We want a solar-powered toy for children from eight up: a kit they build into a little two-legged dinosaur that walks in the sun and snaps its mouth as it goes. Schools and museum shops ask for it because there's no battery to buy or swallow. Reckon on 200,000 kits a year, and aim for about 3 euros a kit ex works, without the box. Built up it should stay within 150 mm long, 60 wide and 90 high, and under 60 g. I want at least one step a second in full sun, and it should still walk in half sun. When a shadow stops it mid-step, it mustn't fall over. It'll live on desks and hot windowsills, so assume 60 °C.

The power comes as a wired pair that we already buy: a panel of 43 x 25.6 x 2.5 mm, 3 V open and 75 mA shorted, on two thin leads about 105 mm long, with a 7 x 12 mm motor at the other end (0.8 mm shaft, 10,000 rpm at 1.2 V). The same drive unit must also power an insect and a drilling vehicle later on. The drill has a tapered hexagon shank, 3.2 mm across flats at its root and 6 mm long, and it has to plug in at the front. Leave some spare mounting points for the rest; those parts will be drawn round yours.

We're a plastics moulder with a small toy line. Our moulds open straight, and I don't want to pay for side slides. The child does the assembly, so no tools, no screws and no liquid glue, nothing that takes more than about 40 N by hand, and it must come apart again for the other builds. Toy safety rules (EN 71) apply, so no fingers in the works.

# The design

**What the brief comes down to**

The toy has very little power and must balance without control. I expect about 48 g, so its weight is 0.048 × 9.81 = 0.47 N. Three cases size it:

- All the weight on one foot while the other swings.
- Half sun, when the panel drops to about 1.2 V and can give only some 37 of its 75 mA. I estimate 0.04 mN m from the motor at 55 mA, so about 0.027 here.
- Full sun, when the motor sees about 2.7 V and runs at 10,000 × 2.7 / 1.2 = 22,500 rpm.

**1. Standing on one foot: soles that reach under the body**

A plain sole under each leg would end about 13 mm short of the middle plane, and the toy would topple sideways at every step. Four legs would cure that, but the brief asks for two. So each foot is a U, 44 mm long. Its two prongs run under the body to 11.2 mm beyond the middle plane, and stop 1.9 mm short of the other foot's side bar. The prongs are only 2.8 mm high, so that the lifted foot can pass over them.

**2. One crank for legs and jaw**

Each leg rides on a crank pin with a throw of 4.2 mm, and the two pins are opposed. The top of the leg needs a guide. A slot would add sliding friction, so a rocker 12.3 mm long guides it.

On the left, that rocker is the rear lever of the jaw, so the mouth needs no drive of its own. With 30.8 mm between crank shaft and jaw hinge and 29.1 mm between the leg's two pins, the jaw swings 40 degrees. The crank can turn fully, since 4.2 + 30.8 is less than 29.1 + 12.3.

The right leg swings in turn, so its lever stands up to about 40 degrees away from the left one. A jaw driven from both sides would lock. The right side therefore gets a separate rocker, and the right jaw half turns freely on its hub.

**3. How much gearing**

Holding the weight on the throw takes 0.47 N × 4.2 mm = 2.0 mN m. With pitching and friction I allow 4 mN m. A spur stage of 45 to 11 teeth gives 4.09, and the first, from an 8-tooth motor pinion, gives 5.63. At 90 % efficiency a stage:

| Stages | Ratio | Crank torque, half sun | Crank speed, full sun |
|---|---|---|---|
| 3 | 94 | 1.9 mN m | 239 rpm |
| **4** | **385** | **6.8 mN m** | **58 rpm** |
| 5 | 1,575 | more than needed | 14 rpm |

Three stages can't walk in half sun, and five take half a step a second. Four it is. A worm would save gears, but at perhaps 40 % efficiency, with two spur stages behind it, it leaves 0.027 × 385 × 0.4 × 0.81 = 3.4 mN m. That isn't enough.

**4. A small gearbox with few different gears**

Module 0.35 puts the shafts 9.8 mm apart; module 0.5 would need 14 mm, and the whole body would grow with it. The second gear runs loose on the crank shaft, so only two more standing shafts are needed. The three compound gears are one moulding.

Stalled on the panel's full 75 mA, the crank sees about 0.04 × 75 / 55 × 385 × 0.66 = 14 mN m. That is 14 / 7.9 = 1.8 N at the last mesh, or about 1.8 / (2 × 0.35 × 0.3) = 9 N/mm² at the tooth root. Acetal bears some 20 at 60 °C, and also runs dry.

The last compound gear drives a second output gear too. Its shaft carries a crown gear of 24 teeth against a pinion of 10, which turns the drill coupling at the front. In the dinosaur that coupling idles inside the head.

**5. Body, head and balance**

The gearbox is the torso. It slopes up at 35 degrees, which lifts the jaw hinge to 52 mm above the floor. On that slope the panel would lie badly to the sun and in the shade of the head, so it forms the top of the head, at 5 degrees. That puts weight in front. The head and jaw have 1.2 mm skins, against 1.3 mm in the gearbox and thighs, and the tail walls thicken from 1.3 to 3.3 mm toward the tip as a counterweight.

**6. Materials**

- Shells, limbs, cranks and feet: ABS. It takes snap strains of 1 to 2 % and softens only near 90 °C. Polycarbonate would suit the latches better, but it costs more.
- Gears: acetal.
- Shafts: plated steel. Three are round, 1.7 × 19 mm. Two are hexagon bar, 1.5 mm across flats, 15 and 28 mm long.

**Making it at 200,000 a year**

- The rigid plastic pieces are injection moulded with a straight pull, and the shells have draft. Barbs that would need a slide have an opening in line with them, through which the mould reaches their locking face.
- Case, jaw and tail are each split into a left and a right half.
- Round shafts are cut and pointed on a header, tumbled and plated. Hexagon shafts are cut from drawn bar.
- Foam strips and eye stickers are die cut.
- We press the output gears onto their hexagon shafts in a jig. The child doesn't do that.

**Fits a child can push together**

Legs, left jaw half and rocker snap onto split pins of 4.6 mm. Their barbs are ramped on both sides, so they also pull off. The cranks must hold firmly, yet a full press fit would be too stiff. So the hexagon socket has 0.06 mm of play, and three small crush ribs at its floor grip the shaft. I estimate 30 N to push one home. The shaft bottoms in the socket, which leaves 0.2 mm between crank disc and case.

**Leads**

Two 0.6 mm leads run from the panel through the head's rear window, lie in clips, and form a loop behind each cheek so that the head can be lifted off. They cross the neck and enter the case by a notch in its top seam. Each path is about 105 mm long, like the bought leads. There is no switch or board.

**Order of assembly**

1. Press the pinion on the motor. Stick the foam in the head, pass the motor through the rear window, lay the panel down and apply the eye stickers.
2. Seat the motor in the right case half and stand the two round shafts in it.
3. Fit the right crank, the long shaft and the short shaft, then the compound gears from the lowest up.
4. Lay in the drill shaft with its pinion and coupling, and drop the crown gear on the short shaft.
5. Close the left half. Funnels of up to 0.7 mm find the shaft ends. Push on the left crank, opposed to the right.
6. Add forearms, head and the closed tail.
7. Press the feet on the legs and snap the legs on. Then fit the jaw halves and the rocker.

For another build, it comes apart in reverse.

**Check against the brief**

- Size: met, about 135 × 53 × 78 mm in the standing pose, against 150 × 60 × 90. Pitching at each step adds a few millimetres of height.
- Mass under 60 g: met on paper. The specification says 48 g, which is what the pieces add up to.
- One step a second in full sun: to be tested. 58 rpm is 1.9 steps a second if the panel holds 2.7 V.
- Walking in half sun: to be tested. 6.8 mN m stands against an estimated 4. The crank's rating of 10 mN m needs 55 mA, so about three quarters of full sun.
- Standing when stopped: to be tested. I expect the thinnest margin when full sun is cut off just as the swinging heel lands, so the tail must not get lighter.
- 40 N by hand: missed at the tail. Its two pairs of hooks take about 22 N each, so 44 N pulled straight off, and need flatter ramps. The rest is to be tested, the cranks first.
- 60 °C: to be tested, chiefly on the loaded snaps.
- Drill socket and spare mounting points: the points are there, on case and head. The socket is 3.2 mm across flats and 6.2 deep, but its taper of 1 degree a side must match the shank's, which I need from you. Whether the drive can power the insect and the drilling vehicle has to be worked out from their loads. How firmly the tapered socket holds the drill is to be tested.
- No slides, tools, screws or liquid glue: met. Foam and stickers carry their own adhesive.
- Coming apart for the other builds: to be tested. The crush ribs in the cranks will grip less after each refit, and a build without this head means peeling the panel off its foam. So each kit needs a spare pair of cranks and four spare foam strips, two for the change and two for the way back, which add a little to its cost and aren't in the model yet.
- EN 71: missed so far. The gears are enclosed, but legs and jaw move in the open and could pinch. Stalled on the panel's full 75 mA, the crank pushes a leg with about 14 / 4.2 = 3.3 N, a light squeeze. That push grows toward the ends of the stroke, so the closing gaps must be tried there, and any that could hurt a child's finger must be changed before release. What has to be worked out is which gaps those are, and how far each can be opened or covered without stopping the walk. The model has these gaps unchanged. Migration from colours and plating (EN 71-3) is to be tested too.
- 3 euros: not costed. Bought parts, moulding and spares must be added up before release. One motor, no electronics, one moulding for three gears, ABS and straight-pull moulds serve it.

Weak spots still open: there is no slip clutch, so a child who forces a leg loads the gear teeth. At 40 N that is up to 40 × 4.2 / 7.9 = 21 N, or about 100 N/mm², more than acetal bears, so the output gear needs a slipping hub. In full sun the motor runs above its rated voltage, which may shorten its life; its maker must say by how much.

design.py (build123d, millimetres) builds the pieces and their assembly, and ends with product, the parts list, where each made piece names the folder of its shop programs. Its other words: bodies: what moves as one, the first standing still; joins: how the copies of a body hold; joints: a tree, each at 0 in the pose drawn; loops: pins that close a linkage; couples: gears, screws, belts and cables; cables: drawn only; order: each copy with the way it comes from, and how far; show: about six seconds of the product at work; yearly: how many are made in a year; spec: the ratings, loads, sizes and flows of such a product; drives: what moves each axis; balances: it walks, flies, swims or balances. Part 1 of 2:

FILE: design.py
"""T3 solar kit, built as the walking dinosaur.

The head points to -x and the left side to -y. Side pieces are drawn as seen from the left: X toward the
tail, Y up, Z outward from the middle plane. The gearbox is drawn level, with the crank shaft as its origin.
An outline is a list of corners (x, y, radius, bow of the edge to the next corner), counter-clockwise.
"""
import functools
import math

from build123d import *


# Mouldings
WALL, SKIN = 1.3, 1.2  # head and jaw have the thinner skin, which keeps the toy off its snout
LEAN, CORE_LEAN = math.tan(math.radians(1)), math.tan(math.radians(0.6))  # draft on walls, and on bosses, ribs and bores
PRESS, PEG_PRESS = 0.05, 0.07  # interference on shafts and tabs, and on pegs; round ones bite into the flats of a hexagon
PLAY = 0.2  # a moulded pin in its eye, and the end play of a limb
LEAD_IN, FUNNEL = 0.3, 0.7  # the funnels find the shafts when the gearbox is closed blind
PEG_D, PEG_L, SOCKET_D, SOCKET_L = 2.0, 2.8, 4.4, 8.4  # pegs that join two halves
BARB = 0.4  # barbs have a ramp on both sides, since the kit is pulled apart for its other builds
CLIP_T, CLIP_BARB, ROOT_R = (1.25, 0.8), 0.35, 0.5  # prongs of neck and shoulders, at root and tip: they bend 0.3, which is 1.6 % strain
LATCH_W, LATCH_WINDOW, LATCH_T, LATCH_BAR, LATCH_ROOT = 5.6, 3.0, 1.1, 1.3, 1.8  # a loop on the left half snaps across the seam, over a wedge on the right
EDGE_R = 0.5

# Walking linkage
SLOPE = 35  # the gearbox rises toward the head
THROW = 4.2
CRANK_ANGLE = 10  # the left pin, past its lowest place
JAW_POST = (-30.8, 0)  # on the gearbox
LEG_PIN = (-14.2, 25.4)  # from the hip
SOLE_DROP = 26
FOOT_H = 4.1

# Split snap pins of the cranks and the jaw posts: on with about 10 N, off with about 25 N
SNAP_D, SNAP_BORE, SNAP_SLOT = 4.6, 2.1, 1.3
SNAP_NECK, SNAP_L, BARB_W = 6.0, 8.5, 1.8
WINDOW = (2.05, 3.3)  # the opening under a barb, from the pin's axis

# Gear train
MODULE, SHIFT, BACKLASH = 0.35, 0.35, 0.08  # the wheels' teeth are thinned by the backlash
ADDENDUM, PINION_ADDENDUM, DEDENDUM = 1.1, 1.0, 1.3  # in modules: long teeth stay in mesh through the play of the bearings
PRESSURE_ANGLE, ROOT_ROUND = math.radians(20), 0.3  # the gaps are rounded over this depth, in modules
WHEEL_TEETH, PINION_TEETH, MOTOR_TEETH = 45, 11, 8
WHEEL_T, OUTPUT_T, PINION_L, MOTOR_PINION_L = 1.2, 2.0, 4.0, 4.2
FIRST_WAY, THIRD_WAY, CROWN_WAY, MOTOR_WAY = 84, 174, 122, 59  # from each shaft to the next
FIRST_Z, SECOND_Z, THIRD_Z, OUTPUT_Z = 3.2, 1.6, -1.6, -5.4  # undersides of the wheels
GATE_AT, GATE_WELL_D, GATE_WELL = (3, 0), 1.8, 0.4  # a compound gear is gated in a well, which keeps the stub off its keeper and the next wheel
HUB_D, HUB_END = 4.2, 7  # the output gears' hubs end this far from the seam, where the journals of the cranks begin
SHAFT_D, SHAFT_L, SHAFT_HOLE = 1.7, 19, 1.8
HEX_AF, LONG_SHAFT_L, SHORT_SHAFT_L = 1.5, 28, 15
HEX_PRESS, HEX_PLAY = 0.03, 0.06  # the output gears come pressed on; cranks and crown gear slide on and drive by the flats
SHAFT_CHAMFER = 0.3
END_PLAY = 0.2

# Drive of the drill, which idles inside the head in this build
DRILL_MODULE, CROWN_TEETH, DRILL_TEETH = 0.5, 24, 10
CROWN_R = (5.6, 6.6)
CROWN_TOOTH = (0.25, 1.0)  # thickness at the tip and at the root
CROWN_TIP, CROWN_ROOT, CROWN_WEB, CROWN_BACK, CROWN_TOP = 2.1, 3.15, 4.2, 5.4, 9  # from the middle plane
DRILL_PINION_L, DRILL_PINION_X = 4.0, -18.6
COUPLING_D, COUPLING_HUB_D, COUPLING_FLANGE_D = 6.0, 4.2, 10
COUPLING_X = (-32, -37.6, -38.8, -46.3)  # hub end, both faces of the flange, nose
COUPLING_AF, COUPLING_DEPTH = 3.2, 6.2  # socket of the drill

# Motor: a 7 x 12 coreless can with a 0.8 shaft
MOTOR_D, MOTOR_L, MOTOR_Z = 7, 12, 2.2  # Z: its front face
MOTOR_SHAFT_D, MOTOR_SHAFT_L, MOTOR_NOSE_D, MOTOR_NOSE_L = 0.8, 5.0, 2.5, 0.4
LEAD_D = 0.6

# Gearbox
CASE_H, NOSE_H, PAD_H, BULGE_H, RECESS = 11, 7.2, 13.5, 14, 0.2
CASE_OUTLINE = [(10.1, -4.3, 1.6), (12.3, 23, 1.6), (-13.3, 23, 2), (-22.2, 19.2, 2), (-32.5, 15, 2), (-34.8, 12.8, 2),
                (-34.8, -5.7, 2.5), (-20, -5.7, 1), (-15.5, -9.9, 1.6), (4.1, -9.9, 2)]
NOSE_OUTLINE = [(-31, -3.6, 0), (-21, 12, 0), (-21, 19.4, 0), (-36.3, 19.4, 0.8), (-40.3, 16.6, 0.8), (-40.3, 0.9, 1.5)]
PAD_OUTLINE = [(-34.3, -5.2, 2.2), (-24.8, -5.2, 2.2), (-24.8, 6.6, 2.2), (-34.3, 6.6, 2.2)]
RECESS_OUTLINE = [(-11, -12, 0), (14, -12, 0), (14, 11, 0), (-11, 11, 10.5)]
COVER_BULGE = [(3.4, 14.4, 1.6), (8.4, 14.4, 1.6), (8.4, 22.3, 1.6), (3.4, 22.3, 1.6)]
MOTOR_BULGE = [(-0.6, 12.8, 2.5), (10.6, 12.8, 4.6), (10.6, 22.4, 4.6), (-0.6, 22.4, 2.5)]
CASE_PEGS = [(-22, 0.8), (-30, 13.7), (-6.8, 17.9)]
CASE_LATCHES, CASE_LATCH = [(0, -11), (-17.6, 22.4)], (6.5, 0.4)  # under the crank and on the back; reach and barb, 1.3 % strain
SPARE_POSTS = [((-21.6, 16.6), 19, CASE_H), ((0, 17.5), 18, BULGE_H)]  # for the other builds: place, height, floor of the bore
SPARE_POST_D, SPARE_POST_BORE = 4.0, 2.0
RING_AT, RING_D, RING_BORE, RING_H = (-12.6, 14.4), 7.0, 4.8, 12
CASE_WINDOWS = [((-18, 14.6), (1.4, 4.2)), ((-21.6, 13.2), (3.2, 1.8))]  # middle, size
COVER_WINDOWS = [((-0.2, 20.6), (3.4, 1.5)), ((-0.2, 13.9), (3.4, 2.2))]  # in the left half only
BRACE_AT, BRACE_W, BRACE_L, BRACE_RIB = (-6, 19.4), 4.4, 5.6, 0.9  # ribs in the form of an H
LUG_AT, LUG_D, LUG_BORE, LUG_H = (5.6, 25.6), 5.4, 2.4, 3.0
NECK_PEG_AT, NECK_PEG_D, NECK_PEG_H = (-34.5, 16.8), 2.6, 11  # the head clips on here
LIP_X, LIP_Z, LIP_H = (-11.9, -6), (5.4, 6.9), 6.2  # a level lip on the nose, from the jaw hinge: the head rests on it and hooks under it
BOSS_D, CROWN_BOSS_D, JOURNAL_D, BUSH_H = 4.2, 6.4, 5.0, 8
MOTOR_KEEPER_WAY = 150  # from the motor's axis: 0.7 clear of the first wheel
DRILL_BEARINGS = [(-24.4, SHAFT_HOLE, CASE_H - WALL), (-36.8, COUPLING_HUB_D + PLAY, NOSE_H - WALL)]  # x, bore, depth
SLEEVE_END = 3  # from the seam; the motor wedges in the sleeve's taper
WIRE_NOTCH_X, WIRE_NOTCH = -11.2, (1.8, 0.9)
PRONG_T, PRONG_H = 1.2, 1.8
TAIL_HOOKS, HOOK_GAP = (1.55, 12.75), 3.1  # middles of the two pairs of hooks for the tail
HOOK_L, HOOK_BARB, HOOK_RAMP = 6.6, 0.45, 50  # from the wall to the barb: 1.5 % strain, and about 22 N to pull a pair off
TAIL_ROOT_X, PRONG_TIP = 13.2, 1.6
SHOULDER, SHOULDER_D = (-22.8, -10.1), 2.8
FORK_Z = (6.8, 9.8)  # the clip for a forearm

# Crank, behind the thigh
CRANK_D, CRANK_Z, CRANK_T, CRANK_HUB_Z, CRANK_BOSS_Z = 18.4, 11, 1.3, 15.2, 15.5
CRANK_BOSS = [(-6.4, 0, 3), (5.6, -7.2, 1.2, 3), (5.6, 7.2, 1.2)]
HEX_GRIP, HEX_GUIDE_D = 4.5, 2.15  # the shaft bottoms in the socket, which sets the end play of the discs
CRUSH_W, CRUSH_L, CRUSH = 0.35, 2, 0.04  # three ribs at its floor grip the shaft: on with about 30 N

# Leg, from the hip
LEG_RIM = 16.5
THIGH_OUTLINE = [(8.7, 3.9, 2.2, 0.7), (-3, 15.8, 6, 0.8), (-13.9, 8.6, 11, 1.7), (-16.9, -9.2, 4.5, 0.7), (-5.6, -15.3, 1.6, 0.5)]
THIGH_ROWS = [(0, 1), (3.2, 0.985), (6, 0.96), (7.9, 0.885), (9, 0.77), (9.6, 0.56), (9.95, 0.3), (10.05, 0.1)]  # height over the rim, size
THIGH_CROWN = (0.6, -0.6)  # the sections close in on this point
HIP_BOSS_D, HIP_HOLE_D = 8.8, 6.6
SHIN_OUTLINE = [(-5, -10, 0, -1.9), (-14, -24, 0), (-14, -SOLE_DROP, 0), (-1.3, -SOLE_DROP, 0.8), (6.3, -12.9, 1.8), (3.9, -9.6, 1.8), (-1.5, -6.8, 0)]
SHIN_ROOM = [(-9, -10.5, 0), (-6.2, -14.6, 0, -0.3), (-9.6, -21.4, 0), (-9.6, -SOLE_DROP, 0), *SHIN_OUTLINE[3:-1], (-4.2, -5.4, 0)]
SHIN_H, SHIN_TILT = 21.2, 5
INSTEP, INSTEP_TURN = (-8.5, 0, 20.4), -17  # the foot narrows toward the toe
TOE_OUTLINE = [(-16.3, -SOLE_DROP, 0.3), (-1.9, -SOLE_DROP, 0.3), (-1.5, -24.6, 0.3), (-10, -24.6, 0.3), (-11.6, -23.1, 0.6), (-16, -24.2, 0.5)]
TOE_Z = (13.7, 18.4)
SHIN_PAD_AT, SHIN_PAD, SHIN_PAD_TURN = (-3.2, -21.2), (5.2, 3.0, 0.5), 58
STUD_X, STUD_D, STUD_H = 1.1, 1.6, 0.3  # two studs on the pad
KNEE_STEP = [(-6.2, -15.6, 0.2), (-3.6, -13.4, 0.2), (-4.6, -11.6, 0.2), (-7, -14, 0.2)]
STRUT_ROOT, STRUT_W, STRUT_TIP_D, STRUT_H = (-6.2, 10.8), 7.6, 5.2, 20.4
LEG_PIN_D, LEG_PIN_Z = 3.2, (19.1, 24)
TAB_X, TAB_SIZE = (-9.4, -6.1, -2.8), (1.7, 4.0, 3.0)  # the middle tab is pressed into the foot
TAB_GRIP, TAB_SPRING_T, TAB_BARB = 3.1, (0.95, 0.8), 0.15  # the outer two taper and spring, with 2 % strain, and their barbs close under it

# Foot, from the hip
FOOT_X, FOOT_Y = (-17, 27), (-19.5, 11.2)
FOOT_BAR_W, FOOT_WIDE_W, FOOT_WIDE_X = 4.4, 6.4, (0, 19)
FOOT_PRONG_W, FOOT_PRONG_H, FOOT_BEVEL, FOOT_WALL = 5.7, 2.8, 1.1, 1.1

# Jaw, from its hinge
JAW_OUTLINE = [(-34, -7.7, 0), (0.2, -6.9, 3.5), (3.8, -2.8, 4), (2.9, 7.7, 1.6), (-5.4, 7.2, 1.2), (-10.8, -2.5, 0.6), (-12.9, -0.6, 0.8), (-34, -1.1, 0)]
JAW_PLAN = [(8, -6, 0), (8, 20.4, 0), (-6, 20.4, 8), (-12.5, 18.2, 10, 0.25), (-28.8, 13.8, 2.6, 0.55), (-31.8, 0, 0), (-31.8, -6, 0)]
JAW_ROWS = [(-8.4, 2.1), (-6, 0.8), (-2, 0.1), (3, 0), (9, 0.1)]  # height, set-back
JAW_RIM = [(10, 16.6), (2, 16.6), (-6, 15.2), (-12.5, 12.4), (-22, 8.4), (-24.6, 6), (-25.2, 0)]
JAW_HUB_D, JAW_BOSS_D, JAW_BOSS_Z, JAW_HOLE_D = 7.8, 8.8, 21.3, 5.7
CHIN_PEG = (-28.2, -4.3)
CHIN_RIB_W, CHIN_WEB = 2.7, 1.8  # the peg stands on a rib of the chin; its socket is joined to the walls to this far behind its axis
JAW_RIB_X, JAW_RIB_T = -14, 1.1
LEVER_Z, LEVER_T, LEVER_EYE_D, LEVER_KNEE = 20.7, 2.3, 5.8, (5, 7.2)
COLLAR_D, COLLAR_Z = 5.4, 19.4  # carries the eye on inward, over the leg's pin
LEVER_ROOT = (-1.2, 5)  # lower and upper edge at the cheek
FORK_MOUTH = 6.4  # the right half is forked round the rocker's hub
ROCKER_RING_D, ROCKER_RING_T, ROCKER_ROOT = 9.8, 1.2, (2, 6.6)  # the ring keeps that fork on; root of the arm: from the hinge, width

# Tail, from the crank shaft
TAIL_OUTLINE = [(4, -9, 0, 1.2), (21, -17.9, 14, 1.1), (47, -15.8, 30, 2.6), (74, 5.2, 1.2), (72.2, 8.2, 1.2, -1.3), (44.4, 1.1, 3, 0.1),
                (29, 10.2, 1.5), (20, 6.5, 0)]
TAIL_ROWS = [(2, -21, 6, 11.2), (25, -20, 12, 12.3), (44, -18.5, 5, 10.4), (58, -12.5, 5, 7.2), (68, -4.5, 8.5, 4.5), (77, 4.5, 12, 2.0)]  # x, low, high, half width
TAIL_WALLS = [1.3, 1.3, 2.5, 3.3, 3.3, 3.3]  # at those rows: the walls thicken toward the tip, so that the tail balances the head
TAIL_ROOM = [(4.6, -7.8, 0, 1.2), (21.3, -16.6, 12, 1.1), (46.3, -13.5, 27, 1.9), (69.6, 4.2, 0.8, -1), (44, -1.1, 4, 0.1), (28.9, 8.7, 1), (20.5, 5.3, 0)]
TAIL_FULL = (0.52, 0.36, 0.72)  # width at the bottom, height of the widest line, width at the top
TAIL_NOTCH_AT, TAIL_NOTCH_R, TAIL_NOTCH_BEVEL = (19, 0.8), 4.6, 10.7
TAIL_CHEEK = [(22.6, 3), (23, 7.2), (27, 12)]
TAIL_SEAM, GROOVE_W, GROOVE_DEPTH = [(44.4, 4), (44, -2), (42.8, -8), (33, -19.5)], 0.5, 0.3
TAIL_PEGS = [(30, 2.4), (26, -11.4), (55, -4.6)]
DIMPLES, DIMPLE_D = [(28.6, 6.4), (12.6, -9.8)], 1.1
TAIL_LATCH_AT, TAIL_LATCH = (48.4, 3), (4.6, 0.3)  # reach and barb, 1.8 % strain
TAIL_HEELS, HEEL_W, HEEL_H = [(-3.1, 13.8), (19.2, 15.7)], 1.4, 2.9  # y and root on the gearbox: they bear on its rear wall, below and above the hooks
TONGUE_NECK = 3.5

# Head, from the jaw hinge
HEAD_ROWS = [  # height; x of the snout, its corner (x, y), y at the crease, rear corner (x, y)
    (2.5, -35.7, (-33.4, 17.2), 20.4, (17.6, 16.8)), (11, -35.3, (-33, 16.6), 20.0, (16.9, 16.5)),
    (20, -33.6, (-31.5, 15.3), 19.5, (15.9, 16.1)), (27, -31, (-29, 13.8), 19.1, (15, 15.8))]
HEAD_CREASE_X, HEAD_SIDE_BOW, HEAD_BACK_BOW, HEAD_CORNER_R, HEAD_EDGE_R = -21, 0.9, 1.1, 2.0, 0.9
BEVEL_ROWS = [(-38, 11), (-21, 14.6), (-4, 16), (20, 15.8)]  # x, height at which the bevel leaves the side
BEVEL_Y, BEVEL_RUN, BEVEL_BOW = 19.6, 0.56, 0.55
HEAD_TOP = [(-38, 0, 0), (21, 0, 0), (21, 23.2, 0, 0.9), (-9.6, 25.3, 0.8), (-11.8, 23.2, 0.6, 0.35), (-38, 19.2, 0)]
HEAD_RIM = [(-40, 3.3), (-17.2, 4.2), (-16, 6.1), (-15, 6.1), (-14, 4.8), (-11.4, 4.7), (-6.6, 8.5), (0.6, 9.1), (5.4, 15.2),
            (7.4, 16), (12, 14.4), (22, 14.8)]
PANEL_AT, PANEL_SLOPE = (-8.2, 21), 5  # the middle of its back
PANEL_L, PANEL_W, PANEL_T, PANEL_CROWN, PANEL_PLAY = 43, 25.6, 1.8, 0.7, 0.4
EYE_AT, EYE_TILT, EYE_T, EYE_DEPTH = (-8, 17.75, 20.3), 30, 0.2, 0.3
EYE_OUTLINE = [(-2, -3.2, 0.3), (2, -3.2, 0.3), (3.1, 0.5, 0.3), (0, 3.9, 0.3), (-3.1, 0.5, 0.3)]
NOSE_AT, NOSE_TILT, NOSE_FACET = (-33.5, 18.4), 27, [(-4.2, -3.4), (4.2, -3.4), (7, 3.4), (-7, 3.4)]
CHEEK_GROOVE = [(-5, 19.55, 7.5), (-5.8, 18.95, 18)]

# Under the panel and inside the head
PAD_AT, PAD_D, PAD_T = (4.2, 2.6), 2.6, 0.5  # solder pads
FOAM_AT, FOAM_SIZE, FOAM_R = (3.2, 10.1), (19, 5, 1), 0.5
HEAD_WINDOWS = [(-14.2, (10.8, 21.4)), (3.9, (8.2, 13.2)), (14.9, (10.2, 10.8))]  # middle, size; the motor passes the third
LEDGE_L, FOAM_SQUEEZE = 1.6, 0.3  # the ledges stop the panel only after it has been pressed this far into the foam
HEAD_TUBE_AT, HEAD_TUBE_D, HEAD_TUBE_BORE, HEAD_TUBE_Z = (-14.4, 9.3), 4.6, 2.6, 6
HEAD_RIB_T, HEAD_RIB_Z, HEAD_CROSS_RIB_X = 1.3, 14, 0.8
BROW_CORE = (-16, 20, 14.6)  # grooves under the brows, along the panel: from, to, inner face
CLIP_Y, SADDLE_Y = (7.5, 10.7), (5.7, 6.9)
REST_AT, REST_SIZE = (-12.4, 4.6), (4.6, 1.6)  # two ribs that stand on the lip of the gearbox
CATCH_W, CATCH_T, CATCH_BARB, CATCH_TIP, CATCH_WINDOW = 4.4, 1.5, 0.8, 2, 2  # the hook between them, 13 long: 1 % strain
WIRE_CLIP_AT, HEAD_NOTCH = (19.2, 2.6), (11, 16.6)  # notch in the back wall: width, height
LEAD_SLACK = [  # a loop behind each cheek, long enough to lift the head off: place and direction
    ((13.2, 5.8, 18.4), (0.1, 1, 0)), ((13.2, 10, 18.4), (0, 1, 0)), ((10.4, 13, 18.2), (-1, 0, 0)), ((5.2, 13, 17.8), (-1, 0, -0.1)), ((2.8, 13, 15.3), (0, 0, -1)),
    ((5.4, 13, 13), (1, 0, 0.1)), ((10.8, 13, 14.7), (1, 0, 0.35)), ((13.6, 10, 15.6), (0, -1, 0)), ((13.8, 4.4, 15.5), (0.1, -1, 0)), ((17, 1.6, 14.4), (1, -0.15, -0.45))]

# Forearm, from the shoulder: height, front, ridge, back
UPPER_ARM = [(3.6, -1, 0, 1), (2.6, -2, 0, 2), (-1.8, -2, 0, 2)]
FOREARM = [(0, -1.1, 0, 0.5), (-1.6, -2.1, 0, 2.9), (-3.8, -3.3, -1.4, 2.4), (-5.5, -4.3, -3.6, 0.4), (-5.8, -4.4, -3.7, -2.8), (-7.4, -4.3, -3.6, -2.9)]
UPPER_ARM_Z, FOREARM_Z = (10, 13.4), (10.2, 14.3)
ARM_KEY_L, ARM_FLANGE_T = 4.0, 1.1  # the flange's flat lies against the chest and keeps the arm from turning


def toward(length, angle):
    return Vector(length, 0).rotate(Axis.Z, angle)


def heading(way):
    return math.degrees(math.atan2(way.Y, way.X))


def sloped(point):
    """A point of the gearbox, as it lies in the standing toy."""
    return Vector(point).rotate(Axis.Z, -SLOPE)


# Places that follow from the sizes
CRANK_HEIGHT = FOOT_H + SOLE_DROP + THROW * math.cos(math.radians(CRANK_ANGLE))
HINGE = sloped(JAW_POST)
LEFT_HIP = toward(THROW, CRANK_ANGLE - 90)
RIGHT_HIP = -LEFT_HIP
LEVER = LEFT_HIP + Vector(LEG_PIN) - HINGE
COUPLER, SPAN = Vector(LEG_PIN).length, (HINGE - RIGHT_HIP).length
RIGHT_WAY = heading(HINGE - RIGHT_HIP) - math.degrees(math.acos((SPAN**2 + COUPLER**2 - LEVER.length**2) / (2 * SPAN * COUPLER)))
RIGHT_PIN = RIGHT_HIP + toward(COUPLER, RIGHT_WAY)
RIGHT_LEG_TURN = RIGHT_WAY - heading(Vector(LEG_PIN))
STAGE = MODULE * (WHEEL_TEETH + PINION_TEETH) / 2
FIRST_AT, THIRD_AT = toward(STAGE, FIRST_WAY), toward(STAGE, THIRD_WAY)
CROWN_AT = THIRD_AT + toward(STAGE, CROWN_WAY)
MOTOR_AT = FIRST_AT + toward(MODULE * (WHEEL_TEETH + MOTOR_TEETH) / 2, MOTOR_WAY)
NECK_PEG = sloped(NECK_PEG_AT) - HINGE
CATCH = Vector(LIP_X[0] - 0.1, LIP_Z[0] - 0.05)  # the inner corner of the head's hook
SHORT_SHAFT_END = SHORT_SHAFT_L - HUB_END
INSIDE_H = CASE_H - WALL
PANEL_PLANE = Plane(Pos(PANEL_AT[0], 0, PANEL_AT[1]) * Rot(0, -PANEL_SLOPE, 0))
DECK = PANEL_PLANE.offset(-FOAM_SIZE[2])


# Sketches and features that several pieces share

def profile(corners, inset=0.0, at=Plane.XY):
    """The face inside an outline, set back by inset, on a plane."""
    rows = [(*c, 0, 0)[:4] for c in corners]
    points = [Vector(x, y) for x, y, _, _ in rows]
    chords = [b - a for a, b in zip(points, points[1:] + points[:1])]
    swings = [math.degrees(2 * math.atan(2 * row[3] / chord.length)) for row, chord in zip(rows, chords)]
    moved, radii = [], []
    for k, point in enumerate(points):
        before = chords[k - 1].normalized().rotate(Axis.Z, 90 + swings[k - 1])
        after = chords[k].normalized().rotate(Axis.Z, 90 - swings[k])
        moved.append(point + (before + after) * (inset / (1 + before.dot(after))))
        radii.append(rows[k][2] and max(rows[k][2] - math.copysign(1, before.cross(after).Z) * inset, 0.2))
    edges = []
    for a, b, swing in zip(moved, moved[1:] + moved[:1], swings):
        middle = (a + b) / 2 + (b - a).rotate(Axis.Z, -90) * (math.tan(math.radians(swing / 2)) / 2)
        edges.append(Edge.make_three_point_arc(a, middle, b) if swing else Edge.make_line(a, b))
    face = Face(Wire(edges))
    for point, radius in zip(moved, radii):
        if radius:
            face = face.fillet_2d(radius, [face.vertices().sort_by_distance(point)[0]])
    return at * face


def through(faces, ruled=True):
    return Solid.make_loft([face.outer_wire() for face in faces], ruled)


def drafted(corners, start, end, inset=0.0, at=Plane.XY, lean=LEAN):
    """An outline raised from start to end; it narrows toward the end."""
    return through([profile(corners, inset, at.offset(start)), profile(corners, inset + lean * abs(end - start), at.offset(end))])


def slab(corners, start, end, at=Plane.XY):
    return Solid.extrude(profile(corners, 0, at.offset(start)), at.z_dir * (end - start))


def post(place, d, start, end, lean=CORE_LEAN):
    """A round boss or hole of diameter d at start; it narrows toward the end."""
    base, length = Plane((*tuple(place)[:2], start), z_dir=(0, 0, end - start)), abs(end - start)
    return Solid.make_cone(d / 2, d / 2 - lean * length, length, base) if lean else Solid.make_cylinder(d / 2, length, base)


def peg(place, d, start, end, lean=0.0):
    """A pin with a lead-in at its end."""
    pin = post(place, d, start, end, lean)
    return pin.chamfer(LEAD_IN, None, pin.edges().sort_by(Axis.Z, reverse=end < start)[-1:])


def box(x0, x1, y0, y1, radius=0.0):
    (x0, x1), (y0, y1) = sorted((x0, x1)), sorted((y0, y1))
    return [(x0, y0, radius), (x1, y0, radius), (x1, y1, radius), (x0, y1, radius)]


def around(place, size, radius=0.0):
    x, y = tuple(place)[:2]
    return box(x - size[0] / 2, x + size[0] / 2, y - size[1] / 2, y + size[1] / 2, radius)


def hexagon(across_flats):
    return [tuple(toward(across_flats / math.sqrt(3), 60 * k))[:2] for k in range(6)]


def link(a, width, b, tip_d):
    """The outline of an arm from a square root at a to a round tip about b."""
    a, b = Vector(a), Vector(b)
    side = (b - a).normalized().rotate(Axis.Z, 90)
    corners = [a - side * width / 2, b - side * tip_d / 2, b + side * tip_d / 2, a + side * width / 2]
    return [(c.X, c.Y, 0, tip_d / 2 * (k == 1)) for k, c in enumerate(corners)]


def paired(corners):
    """An outline, and its mirror image in the X axis."""
    rows = [(*c, 0, 0)[:4] for c in corners]
    return [rows, [(x, -y, radius, rows[k - 1][3]) for k, (x, y, radius, _) in enumerate(rows)][::-1]]


def creases(body, angle):
    """The edges at which two faces meet at more than this angle."""
    normals = {}
    for face in body.faces():
        for edge in face.edges():
            normals.setdefault(edge, []).append(face.normal_at(edge @ 0.5))
    return ShapeList(edge for edge, pair in normals.items() if pair[0].get_angle(pair[-1]) > angle)


def mirrored(part):
    with BuildPart() as other:
        add(part)
        mirror(about=Plane.XY, mode=Mode.REPLACE)
    return other.part


def lead_in(place, d, at, way, size=LEAD_IN):
    """The chamfer at the mouth of a bore that runs from at, up (1) or down (-1)."""
    return post(place, d + 2 * size, at, at + way * (size + 0.1), 1)


def socket(place):
    """The hole for a round peg: six flats that grip it, then cored on."""
    grip = slab(hexagon(PEG_D - PEG_PRESS), 0, PEG_L + 0.1, Plane((*tuple(place)[:2], 0)))
    return grip + post(place, PEG_D - PLAY, PEG_L, SOCKET_L) + lead_in(place, PEG_D + 0.1, 0, 1)


@functools.cache
def snap_pin():
    """A hollow pin on Z = 0, slit along X, with a barb toward each side."""
    r = SNAP_D / 2
    with BuildPart() as pin:
        with BuildSketch(Plane.XZ):
            Polygon((0, SNAP_NECK), (r, SNAP_NECK), (r + BARB, SNAP_NECK + BARB), (r + BARB, SNAP_NECK + BARB + 0.3), (r - LEAD_IN, SNAP_L), (0, SNAP_L), align=None)
        revolve(axis=Axis.Z)
        Box(BARB_W, 2 * SNAP_D, 2 * SNAP_L, mode=Mode.INTERSECT)
        add(peg((0, 0), SNAP_D + 0.05, -0.5, SNAP_L, CORE_LEAN))
        add(post((0, 0), SNAP_BORE, SNAP_L, 0), mode=Mode.SUBTRACT)
        add(drafted(around((0, 0), (2 * SNAP_D, SNAP_SLOT)), SNAP_L, 0, lean=CORE_LEAN), mode=Mode.SUBTRACT)
    return pin.part


def barb_windows(depth, top=SNAP_NECK):
    """The two openings through which the mould reaches the barbs of a snap pin."""
    grow = -CORE_LEAN * (depth + SNAP_NECK)
    return [drafted(box(-BARB_W / 2 - 0.02, BARB_W / 2 + 0.02, side * WINDOW[0], side * WINDOW[1]), -depth, top, grow, lean=CORE_LEAN) for side in (1, -1)]


def hooks(wall):
    """Two prongs that stand along X on a wall; their barbs face each other and close behind a tongue of the tail."""
    inner, outer, catch = HOOK_GAP / 2, HOOK_GAP / 2 + PRONG_T, wall + HOOK_L - 0.05
    crest, ramp, tip, root = inner - HOOK_BARB, catch + HOOK_BARB / math.tan(math.radians(HOOK_RAMP)), catch + PRONG_TIP, wall - WALL / 2
    return paired([(root, inner), (catch, inner), (ramp, crest), (ramp + 0.2, crest), (tip, inner + 0.1), (tip, outer), (wall, outer, ROOT_R), (root, outer + 1.2)])


def peg_clip(d, face, root):
    """Two tapered prongs along X whose barbs close behind a peg of diameter d at the origin. They leave their wall at face."""
    r, (thick, thin) = d / 2 + 0.05, CLIP_T
    catch, taper, flare = math.sqrt(r**2 - (r - CLIP_BARB) ** 2), -root * LEAN, r + thick + 0.8
    return paired([(root, r + taper), (0, r, 0, -0.08), (catch, r - CLIP_BARB), (catch + 0.25, r - CLIP_BARB), (catch + 1.1, r + 0.1), (catch + 1.1, r + thin - 0.1),
                   (face, r + thick, ROOT_R), (face - 0.3, flare), (root, flare)])


def seam_plane(outline, near):
    """At the point of an outline that lies next to near, with X pointing out."""
    point = profile(outline).outer_wire().closest_points(Vertex(*near, 0))[0]
    return Plane(point, x_dir=Vector(near) - point, z_dir=(0, 0, 1))


def latch_window(at, reach):
    return drafted(box(0, 2 * LATCH_T, -LATCH_WINDOW / 2, LATCH_WINDOW / 2), 0, -reach, at=at, lean=CORE_LEAN)


def latch(at, left, reach, barb):
    """On a left half the loop that reaches across the seam, on a right half the wedge over which it snaps."""
    gap, half = 0.1, LATCH_W / 2
    if left:
        loop = drafted(box(gap, gap + LATCH_T, -half, half), 0, -reach - LATCH_BAR, at=at, lean=CORE_LEAN) - latch_window(at, reach)
        return loop + [drafted(box(-0.5, gap + LATCH_T, side * LATCH_WINDOW / 2, side * half), 0, LATCH_ROOT, at=at) for side in (1, -1)]
    crest, ledge, half = gap + CORE_LEAN * reach + barb, reach - 0.05, LATCH_WINDOW / 2 - PLAY
    return at * slab([(-0.5, 0), (gap / 2, 0), (crest, ledge - 0.6), (crest, ledge), (-0.5, ledge)], -half, half, Plane.XZ)


# Gears and shafts

def teeth(count, shift, thinning=0.0, addendum=ADDENDUM, module=MODULE):
    """Involute teeth, the first along X."""
    pitch = module * count / 2
    base, tip, root = pitch * math.cos(PRESSURE_ANGLE), pitch + module * (addendum + shift), pitch - module * (DEDENDUM - shift)
    involute = lambda a: math.tan(a) - a
    thickness = module * (math.pi / 2 + 2 * shift * math.tan(PRESSURE_ANGLE)) - thinning
    half = lambda r: math.degrees(thickness / (2 * pitch) + involute(PRESSURE_ANGLE) - involute(math.acos(min(base / r, 1))))
    foot = root + module * ROOT_ROUND
    low = max(base, foot)
    radii, edges = (low, (low + tip) / 2, tip), []
    for k in range(count):
        middle, following = 360 * k / count, 360 * (k + 1) / count
        rise = [toward(r, middle - half(r)) for r in radii]
        fall = [toward(r, middle + half(r)) for r in reversed(radii)]
        gap = [toward(foot, middle + half(low)), toward(root, (middle + following) / 2), toward(foot, following - half(low))]
        edges += [Edge.make_three_point_arc(*rise), Edge.make_line(rise[-1], fall[0]), Edge.make_three_point_arc(*fall), Edge.make_three_point_arc(*gap)]
        if low > foot:
            edges += [Edge.make_line(fall[-1], gap[0]), Edge.make_line(gap[-1], toward(low, following - half(low)))]
    return Face(Wire(edges))


def meshed(turn, count, other_count, way):
    """How far a gear is turned that lies toward way from a gear turned by turn."""
    return way + 180 + 180 / other_count + (way - turn) * count / other_count


def make_compound_gear():
    with BuildPart() as gear:
        extrude(teeth(WHEEL_TEETH, -SHIFT, BACKLASH), WHEEL_T, dir=(0, 0, 1))
        extrude(teeth(PINION_TEETH, SHIFT, addendum=PINION_ADDENDUM), PINION_L, dir=(0, 0, -1))
        Cylinder(SHAFT_HOLE / 2, 3 * PINION_L, mode=Mode.SUBTRACT)
        add(lead_in((0, 0), SHAFT_HOLE, -PINION_L, 1, PLAY), mode=Mode.SUBTRACT)
        add(post(GATE_AT, GATE_WELL_D, WHEEL_T, WHEEL_T - GATE_WELL, 0.5), mode=Mode.SUBTRACT)
    return gear.part


def make_output_gear():
    """Comes pressed on its shaft, against a stop: flush with the end of the short one, and up to the right crank on the long one."""
    top = SECOND_Z - PINION_L - END_PLAY - OUTPUT_Z  # the second gear rides on this end of the hub
    with BuildPart() as gear:
        add(post((0, 0), HUB_D, -HUB_END - OUTPUT_Z, top, 0))
        chamfer(gear.edges().group_by(Axis.Z)[0], LEAD_IN)
        extrude(teeth(WHEEL_TEETH, -SHIFT, BACKLASH), OUTPUT_T, dir=(0, 0, 1))
        extrude(profile(hexagon(HEX_AF - HEX_PRESS)), PINION_L, both=True, mode=Mode.SUBTRACT)
        add(lead_in((0, 0), HEX_AF + 0.1, top, -1), mode=Mode.SUBTRACT)
    return gear.part


def make_motor_pinion():
    with BuildPart() as pinion:
        extrude(teeth(MOTOR_TEETH, SHIFT, addendum=PINION_ADDENDUM), MOTOR_PINION_L, dir=(0, 0, 1))
        extrude(profile(hexagon(MOTOR_SHAFT_D - PRESS)), MOTOR_PINION_L, dir=(0, 0, 1), mode=Mode.SUBTRACT)
        add(lead_in((0, 0), MOTOR_SHAFT_D, 0, 1), mode=Mode.SUBTRACT)
    return pinion.part


def make_drill_pinion():
    with BuildPart() as pinion:
        extrude(teeth(DRILL_TEETH, 0, BACKLASH / 2, 1, DRILL_MODULE), DRILL_PINION_L, dir=(0, 0, 1))
        extrude(profile(hexagon(SHAFT_D - PRESS)), DRILL_PINION_L, dir=(0, 0, 1), mode=Mode.SUBTRACT)
        add(lead_in((0, 0), SHAFT_D + 0.05, 0, 1), mode=Mode.SUBTRACT)
    return pinion.part


def make_crown_gear():
    """Drops onto the short shaft until that bottoms in it; its hub is the left journal, as the output gear's is the right."""
    inner, outer = CROWN_R
    tip, root = (t / 2 for t in CROWN_TOOTH)
    tooth = [(-tip, CROWN_TIP), (tip, CROWN_TIP), (root, CROWN_ROOT), (-root, CROWN_ROOT)]
    with BuildPart() as crown:
        with PolarLocations(0, CROWN_TEETH):
            add(slab(tooth, inner - 0.5, outer + 0.5, Plane.YZ))
        with BuildSketch():
            Circle(outer)
            Circle(inner, mode=Mode.SUBTRACT)
        extrude(amount=CROWN_BACK, mode=Mode.INTERSECT)
        with BuildSketch(Plane.XZ):  # hub, web and rim
            Polygon((0, CROWN_ROOT), (HUB_D / 2, CROWN_ROOT), (HUB_D / 2, CROWN_WEB), (inner, CROWN_WEB), (inner, CROWN_ROOT), (outer, CROWN_ROOT),
                    (outer, CROWN_BACK), (HUB_D / 2, CROWN_BACK), (HUB_D / 2 - CORE_LEAN * (CROWN_TOP - CROWN_BACK), CROWN_TOP), (0, CROWN_TOP), align=None)
        revolve(axis=Axis.Z)
        chamfer(crown.edges().group_by(Axis.Z)[-1], FUNNEL)
        extrude(profile(hexagon(HEX_AF + HEX_PLAY)), SHORT_SHAFT_END, dir=(0, 0, 1), mode=Mode.SUBTRACT)
        add(lead_in((0, 0), HEX_AF + 0.1, CROWN_ROOT, 1), mode=Mode.SUBTRACT)
    return crown.part


def make_round_shaft():
    with BuildPart() as shaft:
        Cylinder(SHAFT_D / 2, SHAFT_L)
        chamfer(shaft.edges().filter_by(GeomType.CIRCLE), SHAFT_CHAMFER)
    return shaft.part


def hexagon_shaft(length):
    with BuildPart() as shaft:
        with BuildSketch():
            RegularPolygon(HEX_AF / 2, 6, major_radius=False)
        extrude(amount=length / 2, both=True)
    return shaft.part


def make_crank_shaft():
    return hexagon_shaft(LONG_SHAFT_L)


def make_crown_shaft():
    return hexagon_shaft(SHORT_SHAFT_L)


def make_drill_coupling():
    """Z runs forward from the rear face of the flange."""
    hub, _, flange, nose = (COUPLING_X[1] - x for x in COUPLING_X)
    with BuildPart() as coupling:
        with BuildSketch(Plane.XZ):  # hub, flange and nose
            Polygon((0, hub), (COUPLING_HUB_D / 2 + CORE_LEAN * hub, hub), (COUPLING_HUB_D / 2, 0), (COUPLING_FLANGE_D / 2, 0), (COUPLING_FLANGE_D / 2, flange),
                    (COUPLING_D / 2, flange), (COUPLING_D / 2 - CORE_LEAN * (nose - flange), nose), (0, nose), align=None)
        revolve(axis=Axis.Z)
        chamfer(coupling.edges().group_by(Axis.Z)[-1], LEAD_IN)
        add(drafted(hexagon(COUPLING_AF), nose, nose - COUPLING_DEPTH), mode=Mode.SUBTRACT)
        add(slab(hexagon(SHAFT_D - PRESS), hub, COUPLING_X[1] - DRILL_PINION_X + SHAFT_L), mode=Mode.SUBTRACT)
        add(lead_in((0, 0), SHAFT_D + 0.05, hub, 1), mode=Mode.SUBTRACT)
    return coupling.part


def make_motor():
    with BuildPart() as can:
        Cylinder(MOTOR_D / 2, MOTOR_L, align=(Align.CENTER, Align.CENTER, Align.MAX))
        fillet(can.edges().filter_by(GeomType.CIRCLE), 0.4)
        add(post((0, 0), MOTOR_NOSE_D, 0, MOTOR_NOSE_L, 0))
        add(post((0, 0), MOTOR_SHAFT_D + 0.06, MOTOR_NOSE_L, 1.5 - MOTOR_L, 0), mode=Mode.SUBTRACT)  # its sleeve bearings
    return can.part


def make_motor_shaft():
    with BuildPart() as shaft:
        add(post((0, 0), MOTOR_SHAFT_D, 1.6 - MOTOR_L, MOTOR_SHAFT_L, 0))
        chamfer(shaft.edges().group_by(Axis.Z)[-1], 0.1)
    return shaft.part


# Gearbox

@functools.cache
def case_body(left, wall=0.0):
    """The outside of a case half, or with wall the room in it."""
    start = -1 if wall else 0
    inset = wall + start * LEAN
    with BuildPart() as body:
        add(drafted(CASE_OUTLINE, start, CASE_H - wall, inset))
        if not wall:
            chamfer(body.edges().group_by(Axis.Z)[-1], 0.4)
        add(drafted(NOSE_OUTLINE, start, NOSE_H - wall, inset))
        add(drafted(PAD_OUTLINE, NOSE_H + 1 - wall, PAD_H - wall, wall))
        add(drafted(COVER_BULGE if left else MOTOR_BULGE, NOSE_H + 1 - wall, (PAD_H if left else BULGE_H) - wall, wall))
    return body.part


def across_wall(x, d):
    """A bore along the drill shaft, through the wall or rib at x."""
    return Solid.make_cylinder(d / 2, 2 * WALL, Plane((x - WALL, CROWN_AT.Y, 0), z_dir=(1, 0, 0)))


def rear_wall(y):
    """The x of the gearbox's rear face at height y."""
    (x0, y0, _), (x1, y1, _) = CASE_OUTLINE[:2]
    return x0 + (x1 - x0) * (y - y0) / (y1 - y0)


def wall_notches():
    """Where the coupling, the tongues of the tail and the leads pass the seam."""
    top = CASE_OUTLINE[1][1]
    return [across_wall(NOSE_OUTLINE[-1][0] + WALL / 2, COUPLING_D + PLAY),
            *(slab(around((rear_wall(y) - WALL / 2, y), (2 * WALL, HOOK_GAP)), -1, PRONG_H + 0.1) for y in TAIL_HOOKS),
            slab(around((WIRE_NOTCH_X, top - WALL / 2), (WIRE_NOTCH[0], 2 * WALL)), -1, WIRE_NOTCH[1])]


def shaft_boss(place, end, mouth):
    """A boss from the side wall for a standing shaft, with a lead-in of this size."""
    return post(place, BOSS_D + 0.2, INSIDE_H + 0.2, end) - lead_in(place, SHAFT_HOLE + 0.15, end, 1, mouth)


def spacer(place, wide_end, half_end, mouth):
    """A shaft boss of which only the far half passes the wheel on the crank shaft."""
    far = Plane(place, x_dir=place.normalized(), z_dir=(0, 0, 1))
    step = lead_in(place, SHAFT_HOLE + 0.15, wide_end, 1, mouth) & slab(box(-BOSS_D, -PLAY, -BOSS_D, BOSS_D), 0, INSIDE_H, far)
    return shaft_boss(place, half_end, mouth) - drafted(box(-BOSS_D, 0, -BOSS_D, BOSS_D), half_end - 1, wide_end, at=far) - step


SHOULDER_PLANE = Plane((*SHOULDER, 0), x_dir=(0, -1, 0), z_dir=(0, 0, 1))
FORK_ROOT = SHOULDER[1] - CASE_OUTLINE[6][1]
LEVEL_PLANE = Plane(Pos(*JAW_POST) * Rot(0, 0, SLOPE))  # on the gearbox: at the jaw hinge, and level in the standing toy


def case_fittings(left):
    """What stands on the outside of a half."""
    ribs = [around((BRACE_AT[0] + x, BRACE_AT[1]), (BRACE_RIB, BRACE_L)) for x in (-BRACE_W / 2, BRACE_W / 2)] + [around(BRACE_AT, (BRACE_W, BRACE_RIB))]
    return [
        post(RING_AT, RING_D, CASE_H - 0.5, RING_H),  # socket for the other builds
        *(slab(rib, CASE_H - 0.5, CASE_H + 0.5) for rib in ribs),
        slab(link((LUG_AT[0], CASE_OUTLINE[1][1] - 0.5), LUG_D + 1, LUG_AT, LUG_D), 0, LUG_H),  # lug for the other builds
        peg(NECK_PEG_AT, NECK_PEG_D, NOSE_H - 0.5, NECK_PEG_H),
        drafted(box(*LIP_X, *LIP_Z), 0, LIP_H, -0.03, LEVEL_PLANE, CORE_LEAN),
        *(post(place, SPARE_POST_D, INSIDE_H + 0.2, height) for place, height, _ in SPARE_POSTS),
        *(latch(seam_plane(CASE_OUTLINE, near), left, *CASE_LATCH) for near in CASE_LATCHES),
        *(slab(prong, 0, PRONG_H, Plane((0, y, 0))) for y in TAIL_HOOKS for prong in hooks(rear_wall(y))),
        drafted(around((FORK_ROOT - 0.1, 0), (0.9, SHOULDER_D + 2 * PRONG_T + 2.2)), FORK_Z[1], 0, at=SHOULDER_PLANE, lean=CORE_LEAN),  # pad of the shoulder clip
        *(slab(prong, *FORK_Z, SHOULDER_PLANE) for prong in peg_clip(SHOULDER_D, FORK_ROOT + 0.4, FORK_ROOT - 0.3))]


def case_bearings(left):
    """The bosses, ribs and stops inside a half."""
    floor = INSIDE_H + 0.2
    shared = [
        post((0, 0), JOURNAL_D + 2 * WALL, floor, BUSH_H),  # bush of the crank
        post(CROWN_AT, CROWN_BOSS_D, floor, CROWN_BACK + END_PLAY),  # bush for the hub of the crown gear or of its output gear
        *(post(place, SOCKET_D + 0.2 - 1.4 * left, floor, 0) for place in CASE_PEGS),
        *(drafted(around((x, CROWN_AT.Y), (WALL, bore + 2 * WALL)), top + 0.2, 0, lean=CORE_LEAN) for x, bore, top in DRILL_BEARINGS)]
    if left:
        return [
            *shared, *(peg(place, PEG_D, 0, -PEG_L) for place in CASE_PEGS),
            shaft_boss(FIRST_AT, FIRST_Z + WHEEL_T + END_PLAY, FUNNEL),
            spacer(THIRD_AT, SECOND_Z + WHEEL_T + 2 * END_PLAY, THIRD_Z + WHEEL_T + END_PLAY, FUNNEL),
            post((0, -JOURNAL_D / 2 - WALL), PEG_D, floor, SECOND_Z + WHEEL_T + END_PLAY),  # keeps the second gear
            post(MOTOR_AT + toward(MOTOR_D / 2 - 0.2, MOTOR_KEEPER_WAY), PEG_D, floor, MOTOR_Z + END_PLAY)]  # keeps the motor
    return [
        *shared,
        shaft_boss(THIRD_AT, PINION_L - THIRD_Z + END_PLAY, LEAD_IN),
        spacer(FIRST_AT, 2 * END_PLAY - OUTPUT_Z, PINION_L - FIRST_Z + END_PLAY, LEAD_IN),
        drafted(MOTOR_BULGE, INSIDE_H, BULGE_H - WALL / 2, WALL / 2),  # joins the sleeve to the walls of its bulge
        post(MOTOR_AT, MOTOR_D + 2 * WALL + 0.4, BULGE_H, SLEEVE_END) & case_body(left, WALL / 2)]  # sleeve of the motor

def motor_seat():
    """The bore for the can, the well under its ledge and the way out for its leads."""
    floor, ledge = BULGE_H - WALL, MOTOR_L - MOTOR_Z
    return [post(MOTOR_AT, MOTOR_D - 1.5 * PRESS + 2 * CORE_LEAN * ledge, 0, ledge), post(MOTOR_AT, MOTOR_D - 1.6, 0, floor), lead_in(MOTOR_AT, MOTOR_D + 0.1, SLEEVE_END, 1),
            drafted(box(MOTOR_BULGE[0][0] + WALL, MOTOR_AT.X, MOTOR_AT.Y - 1.5, MOTOR_AT.Y + 1.5), 0, floor),
            drafted(box(MOTOR_BULGE[0][0] - 1, MOTOR_AT.X, MOTOR_AT.Y - 1.6, MOTOR_AT.Y + 1.6), 0, INSIDE_H)]


def shaft_seat(place):
    """The hole for a standing shaft: near its floor six flats close in, centre the shaft and give if it is tight."""
    floor = SHAFT_L / 2 + END_PLAY
    return post(place, SHAFT_HOLE, floor, -1, -CORE_LEAN) & drafted(hexagon(SHAFT_D - 0.03), floor + 0.1, -2, at=Plane(place), lean=-2 * LEAN)


def case_openings(left):
    """The bores, windows and notches of a half."""
    bush = CROWN_BACK + END_PLAY
    return [
        post((0, 0), JOURNAL_D + PLAY, BUSH_H - 1, CASE_H, 0), lead_in((0, 0), JOURNAL_D + PLAY, CASE_H - RECESS, -1),
        post(RING_AT, RING_BORE, INSIDE_H, RING_H, 0),
        post(LUG_AT, LUG_BORE, 0, LUG_H, 0),
        *(slab(around(*window), INSIDE_H, CASE_H) for window in CASE_WINDOWS + COVER_WINDOWS * left),
        *(Pos(*JAW_POST, PAD_H) * window for window in barb_windows(WALL + 0.5)),
        *wall_notches(),
        *(post(place, SPARE_POST_BORE + 0.2, height, floor) for place, height, floor in SPARE_POSTS),
        shaft_seat(FIRST_AT), shaft_seat(THIRD_AT),
        post(CROWN_AT, HUB_D + PLAY, bush, INSIDE_H), lead_in(CROWN_AT, HUB_D + PLAY, bush, 1, FUNNEL - PLAY),
        *(across_wall(x, bore) for x, bore, _ in DRILL_BEARINGS)]


def case_half(left):
    """Drawn outward from the seam; the right half is mirrored afterwards."""
    with BuildPart() as case:
        add(case_body(left))
        add(slab(RECESS_OUTLINE, CASE_H - RECESS, CASE_H + 1), mode=Mode.SUBTRACT)  # behind the crank
        add(case_fittings(left))
        add(case_body(left, WALL), mode=Mode.SUBTRACT)
        add([*case_bearings(left), Pos(*JAW_POST, PAD_H) * snap_pin()])
        add(case_openings(left), mode=Mode.SUBTRACT)
        if not left:
            add([*motor_seat(), *(socket(place) for place in CASE_PEGS)], mode=Mode.SUBTRACT)
    return case.part


def make_case_left():
    return case_half(True)


def make_case_right():
    return mirrored(case_half(False))


def make_crank():
    """The pin lies along X."""
    face, floor = CRANK_Z + CRANK_T, LONG_SHAFT_L / 2
    mouth, crest, back = floor - HEX_GRIP, HEX_AF / 2 - CRUSH, HEX_AF / 2 + HEX_PLAY
    rib = [(back, floor - CRUSH_L - 1), (back, floor), (crest, floor), (crest, floor - CRUSH_L)]
    with BuildPart() as crank:
        add(post((0, 0), CRANK_D, CRANK_Z, face, 0))  # disc
        chamfer(crank.edges().group_by(Axis.Z)[-1], LEAD_IN)
        add(drafted(CRANK_BOSS, face, face + 1))
        add(post((THROW, 0), 2 * (WINDOW[1] + WALL + 0.05), face, CRANK_BOSS_Z))  # shoulder for the leg
        add(post((0, 0), JOURNAL_D, face, CRANK_HUB_Z))  # hub
        add(peg((0, 0), JOURNAL_D + 0.05, CRANK_Z, HUB_END, CORE_LEAN))  # journal
        with Locations((THROW, 0, CRANK_BOSS_Z)):
            add(snap_pin())
            add(barb_windows(CRANK_BOSS_Z - CRANK_Z), mode=Mode.SUBTRACT)
        add(post((THROW, 0), SNAP_BORE, CRANK_Z, CRANK_BOSS_Z - WALL), mode=Mode.SUBTRACT)  # cored under the pin
        extrude(profile(hexagon(HEX_AF + HEX_PLAY)), floor, dir=(0, 0, 1), mode=Mode.SUBTRACT)  # blind socket
        add(post((0, 0), HEX_GUIDE_D, HUB_END, mouth, 0), mode=Mode.SUBTRACT)  # leads the shaft to it
        add([lead_in((0, 0), HEX_GUIDE_D, HUB_END, 1), lead_in((0, 0), HEX_GUIDE_D - 2 * LEAD_IN, mouth, 1)], mode=Mode.SUBTRACT)
        with PolarLocations(0, 3):
            add(slab(rib, -CRUSH_W / 2, CRUSH_W / 2, Plane.YZ))
    return crank.part


def snap_eye(place, base, mouth_d, end):
    """The bore for a snap pin that stands at base, and the wider mouth in which its barbs lie."""
    shoulder = base + SNAP_NECK
    return [post(place, SNAP_D + PLAY, base, shoulder, 0), post(place, mouth_d + 0.2, end, shoulder), lead_in(place, SNAP_D + PLAY, base + PLAY, 1)]


def pin_eye(place):
    """The bore for a leg's upper pin."""
    return [post(place, LEG_PIN_D + PLAY, COLLAR_Z, LEVER_Z + LEVER_T, 0), lead_in(place, LEG_PIN_D + PLAY, COLLAR_Z, 1)]


def make_rocker():
    """Guides the right leg as the lever of the jaw guides the left. It is a piece of its own, since the legs swing in turn."""
    top, eye, (root, width) = LEVER_Z + LEVER_T, (LEVER.length, 0), ROCKER_ROOT
    with BuildPart() as rocker:
        add(drafted(link((root, 0), width, eye, LEVER_EYE_D), LEVER_Z, top))  # arm
        add(post((0, 0), ROCKER_RING_D, LEVER_Z, LEVER_Z + ROCKER_RING_T, 0.5))  # ring on the cheek
        add(post((0, 0), JAW_HUB_D, LEVER_Z, PAD_H + PLAY))  # hub
        add(post(eye, COLLAR_D, LEVER_Z, COLLAR_Z, 0))
        add([*snap_eye((0, 0), PAD_H, JAW_HOLE_D - 0.2, top), *pin_eye(eye)], mode=Mode.SUBTRACT)
    return rocker.part


# Legs and feet

@functools.cache
def thigh_body(wall=0.0):
    top = THIGH_ROWS[-1][0]
    outline = profile(THIGH_OUTLINE, wall)
    with BuildPart() as thigh:
        loft([Pos(Vector(THIGH_CROWN) * (1 - size)) * Pos(0, 0, LEG_RIM + height - wall * max(height / top, height == 0)) * outline.scale(size, about=(0, 0, 0))
              for height, size in THIGH_ROWS])
    return thigh.part


SHIN_FACE = Plane(Pos(0, SHIN_OUTLINE[0][1], SHIN_H) * Rot(SHIN_TILT, 0, 0))
STRUT_OUTLINE = link(STRUT_ROOT, STRUT_W, LEG_PIN, STRUT_TIP_D)


@functools.cache
def shin_body(wall=0.0):
    with BuildPart() as shin:
        add(drafted(SHIN_ROOM if wall else SHIN_OUTLINE, LEG_RIM - bool(wall), SHIN_H + 1, wall))
        split(bisect_by=SHIN_FACE.offset(-wall), keep=Keep.BOTTOM)
        if not wall:
            fillet(shin.faces().sort_by(Axis.Z)[-1].edges(), EDGE_R)
            split(bisect_by=Plane(Pos(INSTEP) * Rot(0, INSTEP_TURN, 0)), keep=Keep.BOTTOM)
    return shin.part


def strut_step(wall=0.0):
    """The room round the leg's pin for the collar of its eye."""
    return post(LEG_PIN, COLLAR_D + 2 * (LEAD_IN + PLAY + wall), STRUT_H + 1, LEG_PIN_Z[0] - wall)


def strut_room(wall):
    return drafted(STRUT_OUTLINE, LEG_RIM - 1, STRUT_H - wall, wall) - strut_step(wall)


def leg_tabs():
    """The three tabs for the foot."""
    (width, length, depth), tabs = TAB_SIZE, []
    for side, x in zip((-1, 0, 1), TAB_X):
        edge, (thick, thin), half = width / 2 - PRESS / 2, TAB_SPRING_T, (depth - PLAY * abs(side)) / 2
        barbed = [(edge, 0), (edge, TAB_GRIP), (edge + TAB_BARB, TAB_GRIP + TAB_BARB), (edge + TAB_BARB, TAB_GRIP + 2 * TAB_BARB), (edge - 0.1, length),
                  (edge - thin, length), (edge - thin, TAB_GRIP), (edge - thick, LEAD_IN), (edge - thick - LEAD_IN, 0)]
        plain = [(width / 2, 0), (width / 2, length - LEAD_IN), (width / 2 - LEAD_IN, length), (LEAD_IN - width / 2, length), (-width / 2, length - LEAD_IN), (-width / 2, 0)]
        tabs.append(slab([(x + (side or 1) * out, -SOLE_DROP - down) for out, down in (barbed if side else plain)], LEG_RIM - half, LEG_RIM + half))
    return tabs


def make_leg_left():
    with BuildPart() as leg:
        add(drafted(STRUT_OUTLINE, LEG_RIM, STRUT_H))
        fillet(leg.edges().group_by(Axis.Z)[-1], EDGE_R)
        add(strut_step(), mode=Mode.SUBTRACT)
        add(peg(LEG_PIN, LEG_PIN_D + 0.03, *LEG_PIN_Z, CORE_LEAN))  # works the jaw or the rocker
        add(shin_body())
        with Locations(SHIN_FACE.location * Pos(SHIN_PAD_AT[0], SHIN_PAD_AT[1] - SHIN_OUTLINE[0][1]) * Rot(0, 0, SHIN_PAD_TURN)):
            add(drafted(around((0, 0), SHIN_PAD, 0.8), -0.2, SHIN_PAD[2], lean=0.5))
            add([post((x, 0), STUD_D, SHIN_PAD[2], SHIN_PAD[2] + STUD_H, 0.5) for x in (-STUD_X, STUD_X)])
        add(drafted(KNEE_STEP, LEG_RIM, SHIN_H + 1))
        add(thigh_body())
        add([thigh_body(WALL), shin_body(WALL), strut_room(WALL)], mode=Mode.SUBTRACT)  # hollow toward the body
        add(slab(TOE_OUTLINE, *TOE_Z))
        add(leg_tabs())
        add(post((0, 0), HIP_BOSS_D, LEG_RIM + THIGH_ROWS[-1][0], CRANK_BOSS_Z + PLAY) & thigh_body(WALL / 2))  # hip boss
        add(snap_eye((0, 0), CRANK_BOSS_Z, HIP_HOLE_D, LEG_RIM + THIGH_ROWS[-1][0] + 1), mode=Mode.SUBTRACT)
    return leg.part


def make_leg_right():
    return mirrored(make_leg_left())


def foot_bar():
    """The outline of the outer bar: wider at the leg's sockets and at the heel."""
    (front, back), out, (a, b) = FOOT_X, FOOT_Y[0], FOOT_WIDE_X
    narrow, wide, step = out + FOOT_BAR_W, out + FOOT_WIDE_W, FOOT_WIDE_W - FOOT_BAR_W
    return [(front, out, 1.6), (back, out, 1.6), (back, wide, 0.6), (b + step, wide, 1), (b, narrow, 1), (a + step, narrow, 1), (a, wide, 1), (front, wide, 0.6)]


def foot_prongs():
    return [box(x, x + FOOT_PRONG_W, FOOT_Y[0] + FOOT_BAR_W, FOOT_Y[1], 1.3) for x in (FOOT_X[0] + 0.1, FOOT_X[1] - FOOT_PRONG_W - 0.1)]


def foot_rooms(more=0.0):
    """The channels under the prongs and the bar."""
    out = FOOT_Y[0]
    prongs = [box(p[0][0], p[1][0], out + FOOT_WIDE_W - 0.3, FOOT_Y[1], 1.6) for p in foot_prongs()]
    bar = [box(FOOT_WIDE_X[0] - 1.4, FOOT_X[1], out, out + FOOT_BAR_W, 1.5), box(FOOT_X[0], TAB_X[0] - 1.3, out, out + FOOT_WIDE_W, 1.5)]
    return [*(drafted(p, -1, FOOT_PRONG_H - FOOT_WALL + more, FOOT_WALL - more, lean=0.2) for p in prongs),
            *(drafted(p, -1, FOOT_H - FOOT_WALL + more, FOOT_WALL - more) for p in bar)]


def barb_pocket(more=0.0):
    """The room in the sole for the barbs of the leg's tabs."""
    size = (TAB_X[-1] - TAB_X[0] + TAB_SIZE[0] + 2 * TAB_BARB + 0.3 + 2 * more, TAB_SIZE[2] + 0.3 + 2 * more)
    return slab(around((TAB_X[1], -LEG_RIM), size), -1, FOOT_H - TAB_GRIP + more)


def make_foot_left():
    """Drawn as it stands, with the hip above its origin."""
    with BuildPart() as foot:
        add(drafted(foot_bar(), 0, FOOT_H))
        chamfer(foot.edges().group_by(Axis.Z)[-1], 0.4)
        for prong in foot_prongs():
            add(through([profile(prong), profile(prong, 0.05, Plane.XY.offset(FOOT_PRONG_H - FOOT_BEVEL)), profile(prong, FOOT_BEVEL, Plane.XY.offset(FOOT_PRONG_H))]))
        add(foot_rooms(), mode=Mode.SUBTRACT)
        for x in TAB_X:  # sockets for the leg's tabs
            add(slab(around((x, -LEG_RIM), (TAB_SIZE[0] - PRESS, TAB_SIZE[2] - PRESS)), 0, FOOT_H), mode=Mode.SUBTRACT)
        add(barb_pocket(), mode=Mode.SUBTRACT)
    return foot.part


def make_foot_right():
    with BuildPart() as foot:
        add(make_foot_left())
        mirror(about=Plane.XZ, mode=Mode.REPLACE)
    return foot.part
